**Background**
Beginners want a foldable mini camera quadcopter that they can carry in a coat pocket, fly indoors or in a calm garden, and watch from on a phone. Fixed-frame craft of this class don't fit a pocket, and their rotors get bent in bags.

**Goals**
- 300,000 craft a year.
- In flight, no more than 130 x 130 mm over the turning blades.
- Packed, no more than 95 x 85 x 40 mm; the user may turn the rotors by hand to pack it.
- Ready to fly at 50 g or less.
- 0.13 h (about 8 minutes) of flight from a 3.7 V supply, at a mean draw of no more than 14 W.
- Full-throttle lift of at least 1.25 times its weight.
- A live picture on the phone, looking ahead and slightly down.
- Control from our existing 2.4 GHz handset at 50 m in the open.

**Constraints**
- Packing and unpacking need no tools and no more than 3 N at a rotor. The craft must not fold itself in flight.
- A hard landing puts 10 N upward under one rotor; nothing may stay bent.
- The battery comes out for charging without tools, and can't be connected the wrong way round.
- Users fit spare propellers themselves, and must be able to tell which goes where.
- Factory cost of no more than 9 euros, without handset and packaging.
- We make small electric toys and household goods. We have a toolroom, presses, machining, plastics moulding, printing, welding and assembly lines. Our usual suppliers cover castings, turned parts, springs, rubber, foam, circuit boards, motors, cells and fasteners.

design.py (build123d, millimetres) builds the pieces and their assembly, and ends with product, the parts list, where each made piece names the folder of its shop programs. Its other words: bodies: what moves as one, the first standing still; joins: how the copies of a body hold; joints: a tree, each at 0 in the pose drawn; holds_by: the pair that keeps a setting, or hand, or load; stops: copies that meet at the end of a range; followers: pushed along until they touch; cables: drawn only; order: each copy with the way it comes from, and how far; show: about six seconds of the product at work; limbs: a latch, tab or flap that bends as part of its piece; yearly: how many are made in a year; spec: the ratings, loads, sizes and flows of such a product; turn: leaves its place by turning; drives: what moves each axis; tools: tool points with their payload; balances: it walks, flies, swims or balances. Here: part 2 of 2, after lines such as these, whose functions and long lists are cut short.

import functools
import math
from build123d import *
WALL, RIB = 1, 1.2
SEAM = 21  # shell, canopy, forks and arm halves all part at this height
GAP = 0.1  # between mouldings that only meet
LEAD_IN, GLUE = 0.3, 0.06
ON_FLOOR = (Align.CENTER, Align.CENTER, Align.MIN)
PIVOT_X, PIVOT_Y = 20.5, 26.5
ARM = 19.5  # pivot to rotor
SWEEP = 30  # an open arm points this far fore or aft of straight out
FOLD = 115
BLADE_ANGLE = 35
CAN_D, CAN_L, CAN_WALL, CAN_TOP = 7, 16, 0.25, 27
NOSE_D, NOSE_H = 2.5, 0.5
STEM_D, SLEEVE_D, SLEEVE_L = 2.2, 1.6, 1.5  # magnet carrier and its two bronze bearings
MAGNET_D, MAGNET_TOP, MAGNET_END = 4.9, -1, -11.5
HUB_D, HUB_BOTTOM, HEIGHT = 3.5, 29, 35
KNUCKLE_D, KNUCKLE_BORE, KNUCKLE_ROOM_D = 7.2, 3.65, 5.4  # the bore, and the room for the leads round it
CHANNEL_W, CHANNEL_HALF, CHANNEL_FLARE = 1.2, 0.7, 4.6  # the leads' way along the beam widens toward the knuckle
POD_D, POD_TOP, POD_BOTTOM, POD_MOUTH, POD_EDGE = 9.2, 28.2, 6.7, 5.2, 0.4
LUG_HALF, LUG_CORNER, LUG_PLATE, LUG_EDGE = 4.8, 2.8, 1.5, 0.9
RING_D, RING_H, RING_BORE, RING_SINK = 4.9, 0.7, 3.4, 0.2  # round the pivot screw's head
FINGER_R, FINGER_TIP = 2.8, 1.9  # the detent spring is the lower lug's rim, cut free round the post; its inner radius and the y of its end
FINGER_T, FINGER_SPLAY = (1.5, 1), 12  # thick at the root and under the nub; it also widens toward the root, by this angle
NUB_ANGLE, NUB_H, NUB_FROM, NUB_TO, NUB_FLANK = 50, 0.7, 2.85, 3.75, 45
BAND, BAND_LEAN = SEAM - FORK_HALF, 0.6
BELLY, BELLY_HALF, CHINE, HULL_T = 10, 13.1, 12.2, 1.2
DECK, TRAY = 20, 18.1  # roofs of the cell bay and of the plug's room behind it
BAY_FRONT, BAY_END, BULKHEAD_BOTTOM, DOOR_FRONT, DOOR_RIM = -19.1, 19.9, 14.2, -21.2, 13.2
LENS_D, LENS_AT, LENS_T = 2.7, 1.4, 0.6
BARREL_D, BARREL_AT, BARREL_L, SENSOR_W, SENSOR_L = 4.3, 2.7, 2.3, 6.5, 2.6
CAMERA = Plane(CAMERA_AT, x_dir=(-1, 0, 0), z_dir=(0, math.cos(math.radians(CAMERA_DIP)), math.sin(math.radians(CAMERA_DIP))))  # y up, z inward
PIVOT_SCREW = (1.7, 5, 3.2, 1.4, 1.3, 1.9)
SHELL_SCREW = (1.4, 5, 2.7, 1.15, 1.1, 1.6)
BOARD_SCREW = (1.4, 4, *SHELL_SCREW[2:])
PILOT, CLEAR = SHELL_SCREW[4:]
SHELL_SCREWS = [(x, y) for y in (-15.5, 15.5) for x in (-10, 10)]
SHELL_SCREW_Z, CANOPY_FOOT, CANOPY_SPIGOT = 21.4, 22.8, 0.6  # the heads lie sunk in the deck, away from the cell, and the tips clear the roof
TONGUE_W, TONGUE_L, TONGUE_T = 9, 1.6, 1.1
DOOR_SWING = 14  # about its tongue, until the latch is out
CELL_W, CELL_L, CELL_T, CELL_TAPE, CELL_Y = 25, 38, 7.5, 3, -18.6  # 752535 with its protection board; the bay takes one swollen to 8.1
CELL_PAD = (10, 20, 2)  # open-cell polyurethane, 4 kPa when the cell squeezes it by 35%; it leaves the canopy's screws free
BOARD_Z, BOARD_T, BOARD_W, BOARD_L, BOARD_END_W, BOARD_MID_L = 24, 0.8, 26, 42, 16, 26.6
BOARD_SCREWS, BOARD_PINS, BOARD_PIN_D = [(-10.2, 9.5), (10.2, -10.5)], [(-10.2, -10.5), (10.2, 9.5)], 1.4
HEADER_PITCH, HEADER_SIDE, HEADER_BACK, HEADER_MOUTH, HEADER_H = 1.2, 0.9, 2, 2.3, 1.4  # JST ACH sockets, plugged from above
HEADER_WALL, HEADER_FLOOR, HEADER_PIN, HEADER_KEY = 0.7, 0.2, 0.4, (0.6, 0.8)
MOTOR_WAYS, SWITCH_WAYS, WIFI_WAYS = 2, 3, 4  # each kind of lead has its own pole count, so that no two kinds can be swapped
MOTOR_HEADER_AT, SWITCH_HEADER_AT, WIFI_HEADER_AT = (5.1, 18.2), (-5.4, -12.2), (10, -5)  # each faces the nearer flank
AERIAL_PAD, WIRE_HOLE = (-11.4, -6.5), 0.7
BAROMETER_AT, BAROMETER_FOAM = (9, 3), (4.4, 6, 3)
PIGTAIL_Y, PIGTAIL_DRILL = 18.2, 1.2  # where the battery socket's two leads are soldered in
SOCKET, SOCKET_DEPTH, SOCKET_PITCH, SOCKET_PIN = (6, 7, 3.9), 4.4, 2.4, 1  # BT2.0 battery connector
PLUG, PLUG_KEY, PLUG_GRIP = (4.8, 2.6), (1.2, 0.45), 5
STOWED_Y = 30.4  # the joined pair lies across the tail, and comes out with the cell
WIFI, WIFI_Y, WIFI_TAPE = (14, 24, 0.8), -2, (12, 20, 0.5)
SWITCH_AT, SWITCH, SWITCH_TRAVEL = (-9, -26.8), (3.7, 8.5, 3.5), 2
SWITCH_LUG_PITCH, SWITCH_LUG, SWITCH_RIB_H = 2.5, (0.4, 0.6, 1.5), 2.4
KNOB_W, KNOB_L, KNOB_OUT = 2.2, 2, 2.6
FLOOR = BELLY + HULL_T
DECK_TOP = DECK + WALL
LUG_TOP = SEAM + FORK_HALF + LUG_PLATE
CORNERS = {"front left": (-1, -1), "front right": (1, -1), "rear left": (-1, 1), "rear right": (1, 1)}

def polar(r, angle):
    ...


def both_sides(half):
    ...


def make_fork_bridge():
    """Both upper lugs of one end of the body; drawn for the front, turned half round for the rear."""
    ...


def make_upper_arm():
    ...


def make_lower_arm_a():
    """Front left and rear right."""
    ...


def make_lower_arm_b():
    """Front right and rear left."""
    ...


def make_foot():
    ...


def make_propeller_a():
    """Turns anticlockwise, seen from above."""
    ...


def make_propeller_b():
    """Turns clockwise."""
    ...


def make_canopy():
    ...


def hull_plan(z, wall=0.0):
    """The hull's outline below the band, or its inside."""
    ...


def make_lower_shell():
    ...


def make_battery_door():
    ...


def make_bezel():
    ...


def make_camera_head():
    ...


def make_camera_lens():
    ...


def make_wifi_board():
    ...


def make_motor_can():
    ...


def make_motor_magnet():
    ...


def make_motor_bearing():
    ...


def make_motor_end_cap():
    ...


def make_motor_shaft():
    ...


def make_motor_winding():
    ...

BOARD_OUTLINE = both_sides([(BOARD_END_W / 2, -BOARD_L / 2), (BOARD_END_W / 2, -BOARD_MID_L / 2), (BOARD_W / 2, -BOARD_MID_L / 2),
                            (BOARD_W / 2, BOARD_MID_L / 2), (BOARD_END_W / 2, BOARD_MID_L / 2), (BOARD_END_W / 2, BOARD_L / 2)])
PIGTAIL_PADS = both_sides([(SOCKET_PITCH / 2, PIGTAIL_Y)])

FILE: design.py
MOTOR_HEADERS = {name: (sx * MOTOR_HEADER_AT[0], sy * MOTOR_HEADER_AT[1]) for name, (sx, sy) in CORNERS.items()}


def header_angle(at):
    return math.copysign(90, at[0])


def board_face():
    with BuildSketch() as outline:
        Polygon(*BOARD_OUTLINE, align=None)
        fillet(outline.vertices(), WALL)
    return outline.sketch


def make_flight_board():
    with BuildPart() as board:
        extrude(board_face(), amount=BOARD_T)
        with Locations(BOARD_SCREWS + BOARD_PINS):
            Hole(CLEAR / 2)
        with Locations(AERIAL_PAD):
            Hole(WIRE_HOLE / 2)
        with Locations(PIGTAIL_PADS):
            Hole(PIGTAIL_DRILL / 2)
    return board.part


def header_pocket(ways, play):
    """The keyed outline of a lead's plug, or with play the pocket for it; the leads leave toward -y."""
    width = ways * HEADER_PITCH + 2 * (HEADER_SIDE - HEADER_WALL)
    with BuildPart() as body:
        with BuildSketch(Plane.XY.offset(HEADER_FLOOR)):
            with Locations((0, -HEADER_MOUTH)):
                Rectangle(width + play, HEADER_MOUTH + HEADER_BACK - HEADER_WALL + play, align=(Align.CENTER, Align.MIN))
            with Locations((width / 2, -HEADER_MOUTH / 2)):
                Rectangle(HEADER_KEY[0] + play, HEADER_KEY[1] + play)
        extrude(amount=HEADER_H - HEADER_FLOOR)
    return body.part


def header(ways):
    with BuildPart() as socket:
        with Locations((0, -HEADER_MOUTH)):
            Box(ways * HEADER_PITCH + 2 * HEADER_SIDE, HEADER_MOUTH + HEADER_BACK, HEADER_H, align=(Align.CENTER, Align.MIN, Align.MIN))
        add(header_pocket(ways, GAP / 2), mode=Mode.SUBTRACT)
        with GridLocations(HEADER_PITCH, 0, ways, 1):
            Cylinder(HEADER_PIN / 2, HEADER_H - LEAD_IN, align=ON_FLOOR)
    return socket.part


def lead_plug(ways):
    with BuildPart() as plug:
        add(header_pocket(ways, 0))
        with GridLocations(HEADER_PITCH, 0, ways, 1):
            Cylinder(HEADER_PIN / 2 - 0.01, HEADER_H - HEADER_FLOOR, align=ON_FLOOR, mode=Mode.SUBTRACT)  # sprung contacts
    return plug.part


def make_motor_socket():
    return header(MOTOR_WAYS)


def make_motor_plug():
    return lead_plug(MOTOR_WAYS)


def make_signal_socket():
    return header(SWITCH_WAYS)


def make_signal_plug():
    return lead_plug(SWITCH_WAYS)


def make_wifi_socket():
    return header(WIFI_WAYS)


def make_wifi_plug():
    return lead_plug(WIFI_WAYS)


def plug_nose(play):
    """The keyed nose of the battery plug, behind the socket's mouth at y = 0."""
    with BuildPart() as body:
        with BuildSketch(Plane.XZ):
            Rectangle(PLUG[0] + play, PLUG[1] + play)
            with Locations((0, -PLUG[1] / 2)):
                Rectangle(PLUG_KEY[0] + play, 2 * PLUG_KEY[1] + play)
        extrude(amount=SOCKET_DEPTH)
    return body.part


def make_battery_socket():
    """On the end of the board's pigtail; its mouth, at y = 0, faces +y."""
    with BuildPart() as socket:
        Box(*SOCKET, align=(Align.CENTER, Align.MAX, Align.CENTER))
        add(plug_nose(GAP / 2), mode=Mode.SUBTRACT)
        with Locations(both_sides([(SOCKET_PITCH / 2, -SOCKET_DEPTH, 0)])):
            Cylinder(SOCKET_PIN / 2, SOCKET_DEPTH - WALL, rotation=(-90, 0, 0), align=ON_FLOOR)
    return socket.part


def make_battery_plug():
    with BuildPart() as plug:
        add(plug_nose(0))
        Box(SOCKET[0], PLUG_GRIP, SOCKET[2], align=(Align.CENTER, Align.MIN, Align.CENTER))  # finger grip
        with Locations(both_sides([(SOCKET_PITCH / 2, -SOCKET_DEPTH, 0)])):
            Cylinder(SOCKET_PIN / 2 - 0.01, SOCKET_DEPTH, rotation=(-90, 0, 0), align=ON_FLOOR, mode=Mode.SUBTRACT)  # sprung contacts
    return plug.part


def make_cell():
    with BuildPart() as cell:
        Box(CELL_W, CELL_L - CELL_TAPE, CELL_T, align=(Align.CENTER, Align.MIN, Align.MIN))
        fillet(cell.edges().filter_by(Axis.Y), CELL_T * 0.3)
        chamfer(cell.faces().sort_by(Axis.Y)[0].edges(), 0.4)
    return cell.part


def make_cell_protection():
    with BuildPart() as tape:
        with Locations((0, CELL_L - CELL_TAPE / 2, CELL_T / 2)):
            Box(CELL_W - 1.5, CELL_TAPE, CELL_T * 0.8)
        fillet(tape.edges().filter_by(Axis.X), 0.7)
    return tape.part


def pad(size):
    with BuildPart() as foam:
        with BuildSketch():
            RectangleRounded(*size[:2], WALL)
        extrude(amount=size[2])
    return foam.part


def make_cell_pad():
    return pad(CELL_PAD)


def make_barometer_foam():
    return pad(BAROMETER_FOAM)


def make_wifi_tape():
    return pad(WIFI_TAPE)


def make_switch_body():
    """Lies on its face, z = 0, with the solder lugs up."""
    with BuildPart() as body:
        Box(*SWITCH, align=ON_FLOOR)
        Box(KNOB_W + GAP, KNOB_L + SWITCH_TRAVEL, WALL, align=ON_FLOOR, mode=Mode.SUBTRACT)
        with Locations([(0, k * SWITCH_LUG_PITCH, SWITCH[2]) for k in (-1, 0, 1)]):
            Box(*SWITCH_LUG, align=ON_FLOOR)
    return body.part


def make_switch_knob():
    with BuildPart() as knob:
        with Locations((0, 0, -KNOB_OUT)):
            Box(KNOB_W, KNOB_L, KNOB_OUT + WALL - GAP / 2, align=ON_FLOOR)
        fillet(knob.edges().filter_by(Axis.Y).group_by(Axis.Z)[0], KNOB_W / 2 - GAP)
    return knob.part


def screw(d, length, head_d, head_h, *_):
    """A cross-recessed pan head screw for plastics, its head on z = 0."""
    with BuildPart() as part:
        with BuildSketch(Plane.XZ) as profile:
            Polygon((0, -length), (0.1 * d, -length), (d / 2, 0.8 * d - length), (d / 2, 0), (head_d / 2, 0), (head_d / 2, head_h), (0, head_h), align=None)
            fillet(profile.vertices().group_by(Axis.Y)[-1].sort_by(Axis.X)[-1], head_h / 2)
        revolve(axis=Axis.Z)
        for plane in (Plane.XZ, Plane.YZ):
            with BuildSketch(plane):
                Polygon(*both_sides([(0.2 * d, 0.3 * head_h), (0.55 * d, head_h)]), align=None)
            extrude(amount=0.12 * d, both=True, mode=Mode.SUBTRACT)
    return part.part


def make_pivot_screw():
    return screw(*PIVOT_SCREW)


def make_shell_screw():
    return screw(*SHELL_SCREW)


def make_board_screw():
    return screw(*BOARD_SCREW)


# ---- Places

ARMS = {name: Location((sx * PIVOT_X, sy * PIVOT_Y, 0), (0, 0, math.degrees(math.atan2(sy * polar(1, SWEEP)[1], sx * polar(1, SWEEP)[0])))) for name, (sx, sy) in CORNERS.items()}
MOTORS = {name: place * Pos(ARM, 0, CAN_TOP) for name, place in ARMS.items()}
SENSE = {name: sx * sy for name, (sx, sy) in CORNERS.items()}  # 1: anticlockwise from above
ROTORS = {name: Location((place.position.X, place.position.Y, 0), (0, 0, -SENSE[name] * BLADE_ANGLE)) for name, place in MOTORS.items()}
STOWED = Plane(((SOCKET[1] - PLUG_GRIP) / 2, STOWED_Y, FLOOR + SOCKET[0] / 2), x_dir=(0, 0, 1), z_dir=(0, 1, 0))  # on edge, the plug toward +x
HEADERS = {name: Location((*at, BOARD_Z + BOARD_T), (0, 0, header_angle(at))) for name, at in {**MOTOR_HEADERS, "switch": SWITCH_HEADER_AT, "WiFi": WIFI_HEADER_AT}.items()}
WIFI_Z = DECK_TOP + WIFI_TAPE[2]


# ---- Wiring

LEAD_D, BATTERY_LEAD_D, FLAT_LEAD_T = 0.5, 1.4, 0.3  # 30 AWG, 24 AWG and the camera's flat lead
CELL_LEADS_X, BATTERY_LOOP_X, BATTERY_LOOP_Y = 3, 12.4, 21.9  # where the leads leave the cell, and the two loops of slack in the tail
BEND = 3  # radius of a bend, in diameters
PAIR, WRAP_R, WRAP_ANGLES = 0.28, 2.1, (60, 110)  # half the pitch of a motor's two leads, and where they lie round the post
SLACK_X, SLACK_Y, RISERS_X = 7.5, (27.2, 23.4), (11.4, 12.6)  # their loop under the fork bridge, and where they rise beside the board
FLANK_X = 13.7  # leads pass between the board's edge and the canopy here
RADIO_AERIAL = [(0, 0, 2.4), (6, 0, 2.4), (6, -23, 2)]  # a quarter wave, from its pad
WIFI_AERIAL = [(-WIFI[0] / 2, -7), (-FLANK_X, -7), (-FLANK_X, 18)]  # a quarter wave, along the deck


def laid(body, corners, d, place=Location()):
    """A lead along straight runs between corners, each corner rounded: the ends of its runs, with their directions."""
    points = [(place * Pos(p)).position for p in corners]
    ways = [(b - a).normalized() for a, b in zip(points, points[1:])]
    stations = [(points[0], ways[0])]
    for p, before, after in zip(points[1:], ways, ways[1:]):
        back = BEND * max(d, LEAD_D) * math.tan(math.radians(before.get_angle(after)) / 2)
        stations += [(p - before * back, before), (p + after * back, after)]
    stations.append((points[-1], ways[-1]))
    kept = [now for now, then in zip(stations, stations[1:]) if (now[0] - then[0]).length > GAP] + stations[-1:]
    return [[body, [round(v, 3) for v in at], [round(v, 3) for v in way]] for at, way in kept]


def plug_end(name, ways, pin):
    """Where the lead of this pin, counted from 0, leaves its plug."""
    return (HEADERS[name] * Pos((pin - (ways - 1) / 2) * HEADER_PITCH, -HEADER_MOUTH, (HEADER_H + HEADER_FLOOR) / 2)).position


def motor_lead(name, k):
    """From the end cap up the duct, along the beam, round the post, by a loop of slack under the fork bridge, and up to its plug on top of the board."""
    (sx, sy), side, way = CORNERS[name], SENSE[name], 2 * k - 1
    z, climb, low, aside = SEAM + way * PAIR, ARM - CAN_D / 2 - 0.4, POD_BOTTOM + 2 * WALL, side * PAIR
    in_arm = [(ARM, way, CAN_TOP - CAN_L), (ARM, way, low), (climb, way * PAIR, low), (climb, way * PAIR, SEAM + PAIR), (0.6 * ARM, way * PAIR, SEAM + PAIR),
              (0.45 * ARM, way * PAIR, z), (0.3 * ARM, aside, z), (CHANNEL_FLARE - LEAD_IN, aside, z)]
    round_post = [[f"{name} arm", [round(v, 3) for v in (ARMS[name] * Pos(*polar(WRAP_R, side * angle), z)).position],
                   [round(v, 3) for v in (ARMS[name] * Pos(*polar(1, side * (angle + 90)))).position - ARMS[name].position]] for angle in WRAP_ANGLES]
    end = plug_end(name, MOTOR_WAYS, k)
    riser, over_deck = RISERS_X[abs(end.Y) < MOTOR_HEADER_AT[1]], z + 2 * LEAD_IN + GAP
    in_body = [(PIVOT_X - KNUCKLE_D / 2 + WALL, SLACK_Y[0], z), (SLACK_X, SLACK_Y[0], z), (SLACK_X, SLACK_Y[1], over_deck), (riser, SLACK_Y[1], over_deck),
               (riser, abs(end.Y), over_deck), (riser, abs(end.Y), end.Z)]
    return [*laid(f"{name} arm", in_arm, LEAD_D, ARMS[name]), *round_post, *laid("frame", [*((sx * x, sy * y, h) for x, y, h in in_body), end], LEAD_D)]


def cable(d, colour, corners):
    return {"d": d, "finish": f"{colour} plastic", "through": laid("frame", corners, d)}


def wiring():
    lug_top, wifi_middle, wifi_top, wifi_front = FLOOR + SWITCH[2] + SWITCH_LUG[2], WIFI_Z + WIFI[2] / 2, WIFI_Z + WIFI[2], WIFI_Y - WIFI[1] / 2
    sensor = CAMERA.from_local_coords((0, SENSOR_W / 2 - WALL, BARREL_AT + BARREL_L + SENSOR_L))
    leads = [{"d": LEAD_D, "finish": f"{colour} plastic", "through": motor_lead(name, k)}
             for name in CORNERS for k, colour in enumerate(("white", "black") if SENSE[name] > 0 else ("red", "blue"))]
    for (x, y), colour in zip(PIGTAIL_PADS, ("red", "black")):
        socket, plug = (STOWED.from_local_coords((-x, along, 0)) for along in (-SOCKET[1], PLUG_GRIP))
        z = socket.Z
        leads.append(cable(BATTERY_LEAD_D, colour, [(x, y, BOARD_Z), (x, BATTERY_LOOP_Y, z), (-BATTERY_LOOP_X, BATTERY_LOOP_Y, z), (-BATTERY_LOOP_X, STOWED_Y, z), socket]))
        leads.append(cable(BATTERY_LEAD_D, colour, [(CELL_LEADS_X, CELL_Y + CELL_L, z), (BATTERY_LOOP_X, BATTERY_LOOP_Y + RIB, z), (BATTERY_LOOP_X, STOWED_Y, z), plug]))
    for k in (0, 1):
        end, lug_y, step = plug_end("switch", SWITCH_WAYS, 1 + k), SWITCH_AT[1] + k * SWITCH_LUG_PITCH, k * (LEAD_D + GAP)
        low, high, bulkhead = TRAY - GAP + step, DECK_TOP + LEAD_D + step, DOOR_FRONT - step
        leads.append(cable(LEAD_D, "red", [(SWITCH_AT[0], lug_y, lug_top), (SWITCH_AT[0], lug_y, low), (-FLANK_X, lug_y - WALL, low), (-FLANK_X, bulkhead, low),
                                           (-FLANK_X, bulkhead, high), (-FLANK_X, end.Y, high), (-FLANK_X, end.Y, end.Z), end]))
    for k, colour in enumerate(("black", "yellow", "red")):
        end = plug_end("WiFi", WIFI_WAYS, k)
        leads.append(cable(LEAD_D, colour, [(WIFI[0] / 2, end.Y + WIFI[1] / 4, wifi_middle), (FLANK_X, end.Y, wifi_middle), (FLANK_X + LEAD_IN / 2, end.Y, end.Z), end]))
    leads.append(cable(FLAT_LEAD_T, "#c8781e", [sensor, sensor + CAMERA.z_dir * 3, (0, DOOR_FRONT, wifi_top + 0.5), (0, wifi_front + 0.2, wifi_top + 0.5)]))
    root = Vector(*AERIAL_PAD, BOARD_Z + BOARD_T)
    leads.append(cable(LEAD_D, "white", [root, *(root + step for step in RADIO_AERIAL)]))
    leads.append(cable(LEAD_D, "grey", [(x, y, wifi_middle) for x, y in WIFI_AERIAL]))
    return leads


if __name__ == "__main__":
    upper_arm, lower_arm_a, lower_arm_b, foot, bridge = make_upper_arm(), make_lower_arm_a(), make_lower_arm_b(), make_foot(), make_fork_bridge()
    motor_socket, motor_plug = make_motor_socket(), make_motor_plug()
    can, magnet, bearing, end_cap = make_motor_can(), make_motor_magnet(), make_motor_bearing(), make_motor_end_cap()
    shaft, winding, propeller_a, propeller_b = make_motor_shaft(), make_motor_winding(), make_propeller_a(), make_propeller_b()
    pivot_screw, shell_screw, board_screw = make_pivot_screw(), make_shell_screw(), make_board_screw()
    assembly = Compound(children=[
        Location() * make_lower_shell(),  # Lower shell-1
        Location() * make_canopy(),  # Canopy-1
        Location() * make_battery_door(),  # Battery door-1
        Pos(0, -PIVOT_Y) * bridge,  # Fork bridge-1
        Pos(0, PIVOT_Y) * Rot(0, 0, 180) * bridge,  # Fork bridge-2
        *[place * upper_arm for place in ARMS.values()],  # Upper arm
        *[place * lower_arm_a for name, place in ARMS.items() if SENSE[name] > 0],  # Lower arm A
        *[place * lower_arm_b for name, place in ARMS.items() if SENSE[name] < 0],  # Lower arm B
        *[place * Pos(ARM, 0) * foot for place in ARMS.values()],  # Foot
        *[place * can for place in MOTORS.values()],  # Motor can
        *[place * magnet for place in MOTORS.values()],  # Motor magnet
        *[place * Pos(0, 0, z) * bearing for place in MOTORS.values() for z in (NOSE_H - SLEEVE_L, MAGNET_END)],  # Motor bearing
        *[place * end_cap for place in MOTORS.values()],  # Motor end cap
        *[place * shaft for place in MOTORS.values()],  # Motor shaft
        *[place * winding for place in MOTORS.values()],  # Motor winding
        *[place * propeller_a for name, place in ROTORS.items() if SENSE[name] > 0],  # Propeller A
        *[place * propeller_b for name, place in ROTORS.items() if SENSE[name] < 0],  # Propeller B
        CAMERA.location * make_bezel(),  # Bezel-1
        CAMERA.location * make_camera_head(),  # Camera head-1
        CAMERA.location * make_camera_lens(),  # Camera lens-1
        Pos(0, WIFI_Y, DECK_TOP) * make_wifi_tape(),  # WiFi tape-1
        Pos(0, WIFI_Y, WIFI_Z) * make_wifi_board(),  # WiFi board-1
        Pos(0, 0, BOARD_Z) * make_flight_board(),  # Flight board-1
        Pos(*BAROMETER_AT, BOARD_Z + BOARD_T) * make_barometer_foam(),  # Barometer foam-1
        *[HEADERS[name] * motor_socket for name in CORNERS],  # Motor socket
        *[HEADERS[name] * motor_plug for name in CORNERS],  # Motor plug
        HEADERS["switch"] * make_signal_socket(),  # Signal socket-1
        HEADERS["switch"] * make_signal_plug(),  # Signal plug-1
        HEADERS["WiFi"] * make_wifi_socket(),  # WiFi socket-1
        HEADERS["WiFi"] * make_wifi_plug(),  # WiFi plug-1
        STOWED.location * make_battery_socket(),  # Battery socket-1
        STOWED.location * make_battery_plug(),  # Battery plug-1
        Pos(0, CELL_Y, FLOOR) * make_cell(),  # Cell-1
        Pos(0, CELL_Y, FLOOR) * make_cell_protection(),  # Cell protection-1
        Pos(0, 0, DECK - CELL_PAD[2]) * make_cell_pad(),  # Cell pad-1
        Pos(*SWITCH_AT, FLOOR) * make_switch_body(),  # Switch body-1
        Pos(SWITCH_AT[0], SWITCH_AT[1] - SWITCH_TRAVEL / 2, FLOOR) * make_switch_knob(),  # Switch knob-1
        *[Pos(place.position) * Pos(0, 0, LUG_TOP - RING_SINK) * pivot_screw for place in ARMS.values()],  # Pivot screw
        *[Pos(*at, SHELL_SCREW_Z) * Rot(180, 0, 0) * shell_screw for at in SHELL_SCREWS],  # Shell screw
        *[Pos(*at, BOARD_Z + BOARD_T) * board_screw for at in BOARD_SCREWS],  # Board screw
    ])

BLACK = "#1e1e20 plastic"
MOTOR = "coreless motor 7 x 16, shaft 0.8, 3.7 V, 55000 rpm, 1.1 A"  # two of each sense, which differ in their brushes and lead colours
CELL = "lithium polymer flight cell 752535, 3.7 V, 500 mAh, 25 C (40 C in bursts), with protection board and thermistor"
CAMERA_UNIT = "camera module 0.3 MP, wide angle, with flat lead"
SLIDE_SWITCH = "slide switch SPDT, 8.5 x 3.7, 2 mm travel, lever 2.6, 0.5 A, solder lugs"
UP, DOWN = [0, 0, 1], [0, 0, -1]
NUMBER = {name: k + 1 for k, name in enumerate(CORNERS)}
PROPELLER = {"front left": "Propeller A-1", "front right": "Propeller B-1", "rear left": "Propeller B-2", "rear right": "Propeller A-2"}
LOWER_ARM = {name: copy.replace("Propeller", "Lower arm") for name, copy in PROPELLER.items()}
CONNECTORS = [(f"{kind} socket-{n}", f"{kind} plug-{n}") for kind, count in (("Motor", 4), ("Signal", 1), ("WiFi", 1)) for n in range(1, count + 1)]
STATOR = {name: [f"Motor can-{n}", f"Motor magnet-{n}", f"Motor bearing-{2 * n - 1}", f"Motor bearing-{2 * n}", f"Motor end cap-{n}"] for name, n in NUMBER.items()}
ROTOR = {name: [f"Motor shaft-{n}", f"Motor winding-{n}"] for name, n in NUMBER.items()}


def detent(name):
    """The finger in a lower lug, which the arm presses down as it leaves a groove."""
    sx, sy = CORNERS[name]
    root, near, far = hull_plan(BAND)[1][0], PIVOT_Y - FINGER_TIP + GAP / 2, PIVOT_Y - LUG_HALF - GAP
    xs, ys = sorted((sx * (root + 0.7), sx * (PIVOT_X + LUG_HALF + GAP))), sorted((sy * near, sy * far))
    return {"name": f"{name} detent", "of": "Lower shell-1", "box": [[xs[0], ys[0], BAND - LUG_PLATE - GAP], [xs[1], ys[1], BAND + NUB_H + GAP]],
            "at": [sx * root, sy * (PIVOT_Y - (FINGER_R + LUG_HALF) / 2), BAND - FINGER_T[0] / 2], "axis": [0, sx, 0], "range": [0, 6]}


def arm_steps(name):
    n = NUMBER[name]
    return [{"group": f"{name} leg", "steps": [{"put": [LOWER_ARM[name]]}, {"put": [f"Foot-{n}"], "from": DOWN, "travel": 6}]},
            {"group": f"{name} arm", "steps": [{"put": [f"Upper arm-{n}"]}, {"put": STATOR[name] + ROTOR[name], "from": DOWN, "travel": 16},
                                               {"put": [f"@{name} leg"], "from": DOWN, "travel": 14}]}]


def pose(fold, turns):
    return {**{f"{name} fold": fold for name in CORNERS}, **{f"{name} rotor": 360 * turns + BLADE_ANGLE + fold for name in CORNERS}}


product = {
    "name": "Folding mini camera quadcopter",
    "yearly": 300000,
    "pieces": {
        "Lower shell": {"folder": "lower_shell", "material": "ABS", "finish": BLACK},
        "Canopy": {"folder": "canopy", "material": "ABS", "finish": "#eceef1 plastic"},
        "Battery door": {"folder": "battery_door", "material": "ABS", "finish": BLACK},
        "Fork bridge": {"folder": "fork_bridge", "material": "ABS", "finish": BLACK},
        "Upper arm": {"folder": "upper_arm", "material": "ABS", "finish": BLACK},
        "Lower arm A": {"folder": "lower_arm_a", "material": "ABS", "finish": BLACK},
        "Lower arm B": {"folder": "lower_arm_b", "material": "ABS", "finish": BLACK},
        "Foot": {"folder": "foot", "material": "TPE", "finish": "black rubber"},
        "Propeller A": {"folder": "propeller_a", "material": "PP", "finish": BLACK},
        "Propeller B": {"folder": "propeller_b", "material": "PP", "finish": BLACK},
        "Bezel": {"folder": "bezel", "material": "ABS", "finish": BLACK},
        "Flight board": {"folder": "flight_board", "material": "FR4", "finish": "green"},
        "Barometer foam": {"folder": "barometer_foam", "material": "foam", "finish": "dark grey foam"},
        "Cell pad": {"folder": "cell_pad", "material": "foam", "finish": "dark grey foam"},
        "WiFi tape": {"folder": "wifi_tape", "material": "foam", "finish": "white foam"},
        "Motor can": {"bought": MOTOR, "material": "steel, nickel plated", "finish": "nickel", "grams": 0.85},
        "Motor magnet": {"bought": MOTOR, "material": "NdFeB magnet", "finish": "nickel", "grams": 1.15},
        "Motor bearing": {"bought": MOTOR, "material": "sintered bronze", "finish": "bronze", "grams": 0.02},
        "Motor end cap": {"bought": MOTOR, "material": "PA6", "finish": "white plastic", "grams": 0.07},
        "Motor shaft": {"bought": MOTOR, "material": "stainless steel", "finish": "steel", "grams": 0.09},
        "Motor winding": {"bought": MOTOR, "material": "copper", "finish": "copper", "grams": 0.5},

        "Camera head": {"bought": CAMERA_UNIT, "material": "PC", "finish": "black plastic", "grams": 0.35},
        "Camera lens": {"bought": CAMERA_UNIT, "material": "PC", "finish": "#d8203a plastic", "grams": 0.01},
        "WiFi board": {"bought": "WiFi video transmitter module, 2.4 GHz, 3.7 V, 0.9 W", "material": "FR4", "finish": "#1c4f9c plastic", "grams": 1.5},
        "Cell": {"bought": CELL, "material": "cell in aluminium foil", "finish": "aluminium", "grams": 12},
        "Cell protection": {"bought": CELL, "material": "polyimide tape over a board", "finish": "yellow plastic", "grams": 0.6},
        "Battery plug": {"bought": "BT2.0 battery plug, 2 poles, 9 A (15 A in bursts), on the cell's lead", "material": "PA6", "finish": "white plastic", "grams": 0.25},
        "Battery socket": {"bought": "BT2.0 battery socket, 2 poles, 9 A (15 A in bursts), on a 35 mm pigtail", "material": "PA6", "finish": "white plastic", "grams": 0.25},
        "Motor socket": {"bought": "JST ACH board socket BM02B-ACHSS, 2 poles, 1.2 pitch, 2 A", "material": "LCP", "finish": "white plastic", "grams": 0.03},
        "Motor plug": {"bought": "JST ACH plug ACHR-02V-S, 2 poles, 2 A, crimped to the motor's leads", "material": "PBT", "finish": "white plastic", "grams": 0.02},
        "Signal socket": {"bought": "JST ACH board socket BM03B-ACHSS, 3 poles, 1.2 pitch, 2 A", "material": "LCP", "finish": "white plastic", "grams": 0.04},
        "Signal plug": {"bought": "JST ACH plug ACHR-03V-S, 3 poles, 2 A, crimped to its leads", "material": "PBT", "finish": "white plastic", "grams": 0.03},
        "WiFi socket": {"bought": "JST ACH board socket BM04B-ACHSS-A, 4 poles, 1.2 pitch, 1.5 A", "material": "LCP", "finish": "white plastic", "grams": 0.05},
        "WiFi plug": {"bought": "JST ACH plug ACHR-04V-A-S, 4 poles, 1.5 A, crimped to the WiFi board's leads", "material": "PBT", "finish": "white plastic", "grams": 0.04},
        "Switch body": {"bought": SLIDE_SWITCH, "material": "zinc steel", "finish": "zinc steel", "grams": 0.24},
        "Switch knob": {"bought": SLIDE_SWITCH, "material": "acetal (POM)", "finish": "black plastic", "grams": 0.03},
        "Pivot screw": {"bought": "TAPPING 1.7x5", "finish": "nickel"},
        "Shell screw": {"bought": "TAPPING 1.4x5", "finish": "nickel"},
        "Board screw": {"bought": "TAPPING 1.4x4", "finish": "nickel"},
    },
    "bodies": {
        "frame": ["Lower shell-1"],
        **{f"{name} arm": [f"Upper arm-{n}", LOWER_ARM[name], f"Foot-{n}", *STATOR[name]] for name, n in NUMBER.items()},
        **{f"{name} propeller": [PROPELLER[name], *ROTOR[name]] for name in CORNERS},
        "switch knob": ["Switch knob-1"],
    },
    "joins": [
        *([f"Motor can-{n}", half, "press"] for name, n in NUMBER.items() for half in (f"Upper arm-{n}", LOWER_ARM[name])),
        *([LOWER_ARM[name], f"Upper arm-{n}", "snap"] for name, n in NUMBER.items()),
        *([f"Foot-{n}", LOWER_ARM[name], "snap"] for name, n in NUMBER.items()),
        *([PROPELLER[name], f"Motor shaft-{n}", "press"] for name, n in NUMBER.items()),
        ["Battery door-1", "Lower shell-1", "snap"],
        ["Bezel-1", "Lower shell-1", "glue"],
        ["Camera head-1", "Lower shell-1", "glue"],
        ["Camera head-1", "Bezel-1", "glue"],
        ["Switch body-1", "Lower shell-1", "glue"],
        ["WiFi tape-1", "Lower shell-1", "glue"],  # this tape and the cell pad are self-adhesive
        ["WiFi board-1", "WiFi tape-1", "glue"],
        ["Cell pad-1", "Lower shell-1", "glue"],
        ["Barometer foam-1", "Flight board-1", "glue"],  # at two edges only, so that the sensor under it breathes; drawn flat
        *([socket, "Flight board-1", "solder"] for socket, _ in CONNECTORS),
        *([plug, socket, "press"] for socket, plug in CONNECTORS),  # held by their sprung contacts
        ["Cell protection-1", "Cell-1", "glue"],  # welded to the cell's tabs and taped over by its maker
        ["Battery plug-1", "Battery socket-1", "press"],  # its sprung contacts hold it, and it is pulled at every charge
    ],
    "joints": [
        *({"name": f"{name} fold", "type": "hinge", "on": "frame", "moves": f"{name} arm", "at": [sx * PIVOT_X, sy * PIVOT_Y, SEAM], "axis": [0, 0, -SENSE[name]],
           "range": [0, FOLD], "holds_by": [f"{name} detent", LOWER_ARM[name]]} for name, (sx, sy) in CORNERS.items()),
        *({"name": f"{name} rotor", "type": "hinge", "on": f"{name} arm", "moves": f"{name} propeller", "at": list(MOTORS[name].position), "axis": [0, 0, SENSE[name]]} for name in CORNERS),
        {"name": "power", "type": "slide", "on": "frame", "moves": "switch knob", "at": [*SWITCH_AT, FLOOR], "axis": [0, 1, 0], "range": [0, SWITCH_TRAVEL],
         "holds_by": ["Switch knob-1", "Switch body-1"]},
    ],
    "stops": [{"joint": f"{name} fold", "at": at, "between": [f"Upper arm-{n}", f"Fork bridge-{(n + 1) // 2}"]} for name, n in NUMBER.items() for at in (0, FOLD)],
    "limbs": [detent(name) for name in CORNERS],
    "followers": [{"joint": f"{name} detent", "between": [f"{name} detent", LOWER_ARM[name]], "toward": -1} for name in CORNERS],
    # 0.63 mN m an ampere, 0.9 ohm, 55000 rpm unloaded. Hover: 31000 rpm and 0.8 A. Full throttle: 37000 rpm, 1.1 A and 16 g of thrust each.
    "drives": [{"joint": f"{name} rotor", "by": [f"Motor can-{n}", f"Motor shaft-{n}"], "rated": 0.00064, "peak": 0.002, "speed": 330000, "brake": False} for name, n in NUMBER.items()],
    "tools": [{"on": "Camera lens-1", "at": list(CAMERA.from_local_coords((0, 0, LENS_AT))), "payload_kg": 0}],
    "balances": True,
    # VBAT: the cell, 3.7 V, 12.5 A and 20 A in bursts; red and black leads, keyed plug, pigtail J1, 5 milliohm shunt in the return. It is taken out to charge.
    #   2.9 A in hover, 5 A at full throttle, 13 A for milliseconds if all four motors give their peak.
    # VSW: VBAT through the slide switch (two red leads, 3-pole plug in J3), 0.3 A; feeds the regulator and the WiFi board (4-pole plug in J2: minus, serial, plus, empty).
    # +3V0: regulator U1, 50 mA; feeds controller U2, radio U3 (wire aerial), gyro U4, barometer U5, and the nose and tail lights, which blink to bind and on a low cell.
    # Motors 1 to 4: two leads each, plugs in J4 to J7, from VBAT to the 5.7 A transistors Q1 to Q4, with flyback diodes; no brakes or encoders.
    # Stall: the controller reads the shunt, and cuts all motors after 0.1 s at 1 A more than their pulse widths call for.
    # Camera: flat lead to the WiFi board, which has its own wire aerial.
    # Stop: no motor current passes the switch; it takes away the gate drive, and pull-down resistors hold all four transistors off.
    "cables": wiring(),
    "order": [
        {"put": ["Lower shell-1"]},
        {"put": ["Camera head-1", "Camera lens-1"], "path": [list(CAMERA.z_dir * 4), [0, 0, 14]]},
        {"put": ["Bezel-1"], "from": list(-CAMERA.z_dir), "travel": 8},
        {"put": ["Switch body-1", "Switch knob-1"], "from": UP, "travel": 18},
        {"put": ["WiFi tape-1"], "from": UP, "travel": 8},
        {"put": ["WiFi board-1"], "from": UP, "travel": 8},
        *(step for name in CORNERS for step in arm_steps(name)),
        *({"put": [f"@{name} arm"], "from": UP, "travel": 26} for name in CORNERS),
        {"group": "board", "steps": [{"put": ["Flight board-1"]}, {"put": [socket for socket, _ in CONNECTORS], "from": UP, "travel": 3},
                                     {"put": ["Barometer foam-1"], "from": UP, "travel": 3}]},
        {"put": ["@board"], "from": UP, "travel": 12},
        {"put": ["Board screw-1", "Board screw-2"], "from": UP, "travel": 8},
        {"put": [plug for _, plug in CONNECTORS], "from": UP, "travel": 5},
        {"put": ["Fork bridge-1", "Fork bridge-2"], "from": UP, "travel": 10},
        {"put": [f"Pivot screw-{n}" for n in NUMBER.values()], "from": UP, "travel": 8},
        {"put": ["Canopy-1"], "from": UP, "travel": 14},
        {"put": [f"Shell screw-{n}" for n in NUMBER.values()], "from": DOWN, "travel": 16},
        {"put": ["Cell pad-1"], "from": DOWN, "travel": 10},
        {"group": "battery connector", "steps": [{"put": ["Battery socket-1"]}, {"put": ["Battery plug-1"], "from": [1, 0, 0], "travel": 6}]},  # joined below the belly, on the pigtail
        {"put": ["Cell-1", "Cell protection-1"], "from": DOWN, "travel": 10},
        {"put": ["@battery connector"], "from": DOWN, "travel": 12},
        {"put": ["Battery door-1"], "turn": {"at": [0, DOOR_FRONT, BELLY], "axis": [-1, 0, 0], "angle": DOOR_SWING},
         "path": [[0, *polar(TONGUE_L - 2 * GAP, -DOOR_SWING)], [0, 0, -6]]},
        {"put": list(PROPELLER.values()), "from": UP, "travel": 6},
    ],
    "show": [
        {"move": {f"{name} rotor": BLADE_ANGLE for name in CORNERS}, "seconds": 0.3},
        {"move": pose(FOLD, 0), "seconds": 1.3},
        {"move": pose(0, 0), "seconds": 1.3},
        {"move": {"power": SWITCH_TRAVEL}, "seconds": 0.3},
        {"light": True, "seconds": 0.3},
        {"move": pose(0, 8), "seconds": 3, "steady": True},
    ],
    "spec": {"size": [110, None, HEIGHT], "grams": 42, "volts": 3.7, "watts": 14, "run_hours": 0.13},
}
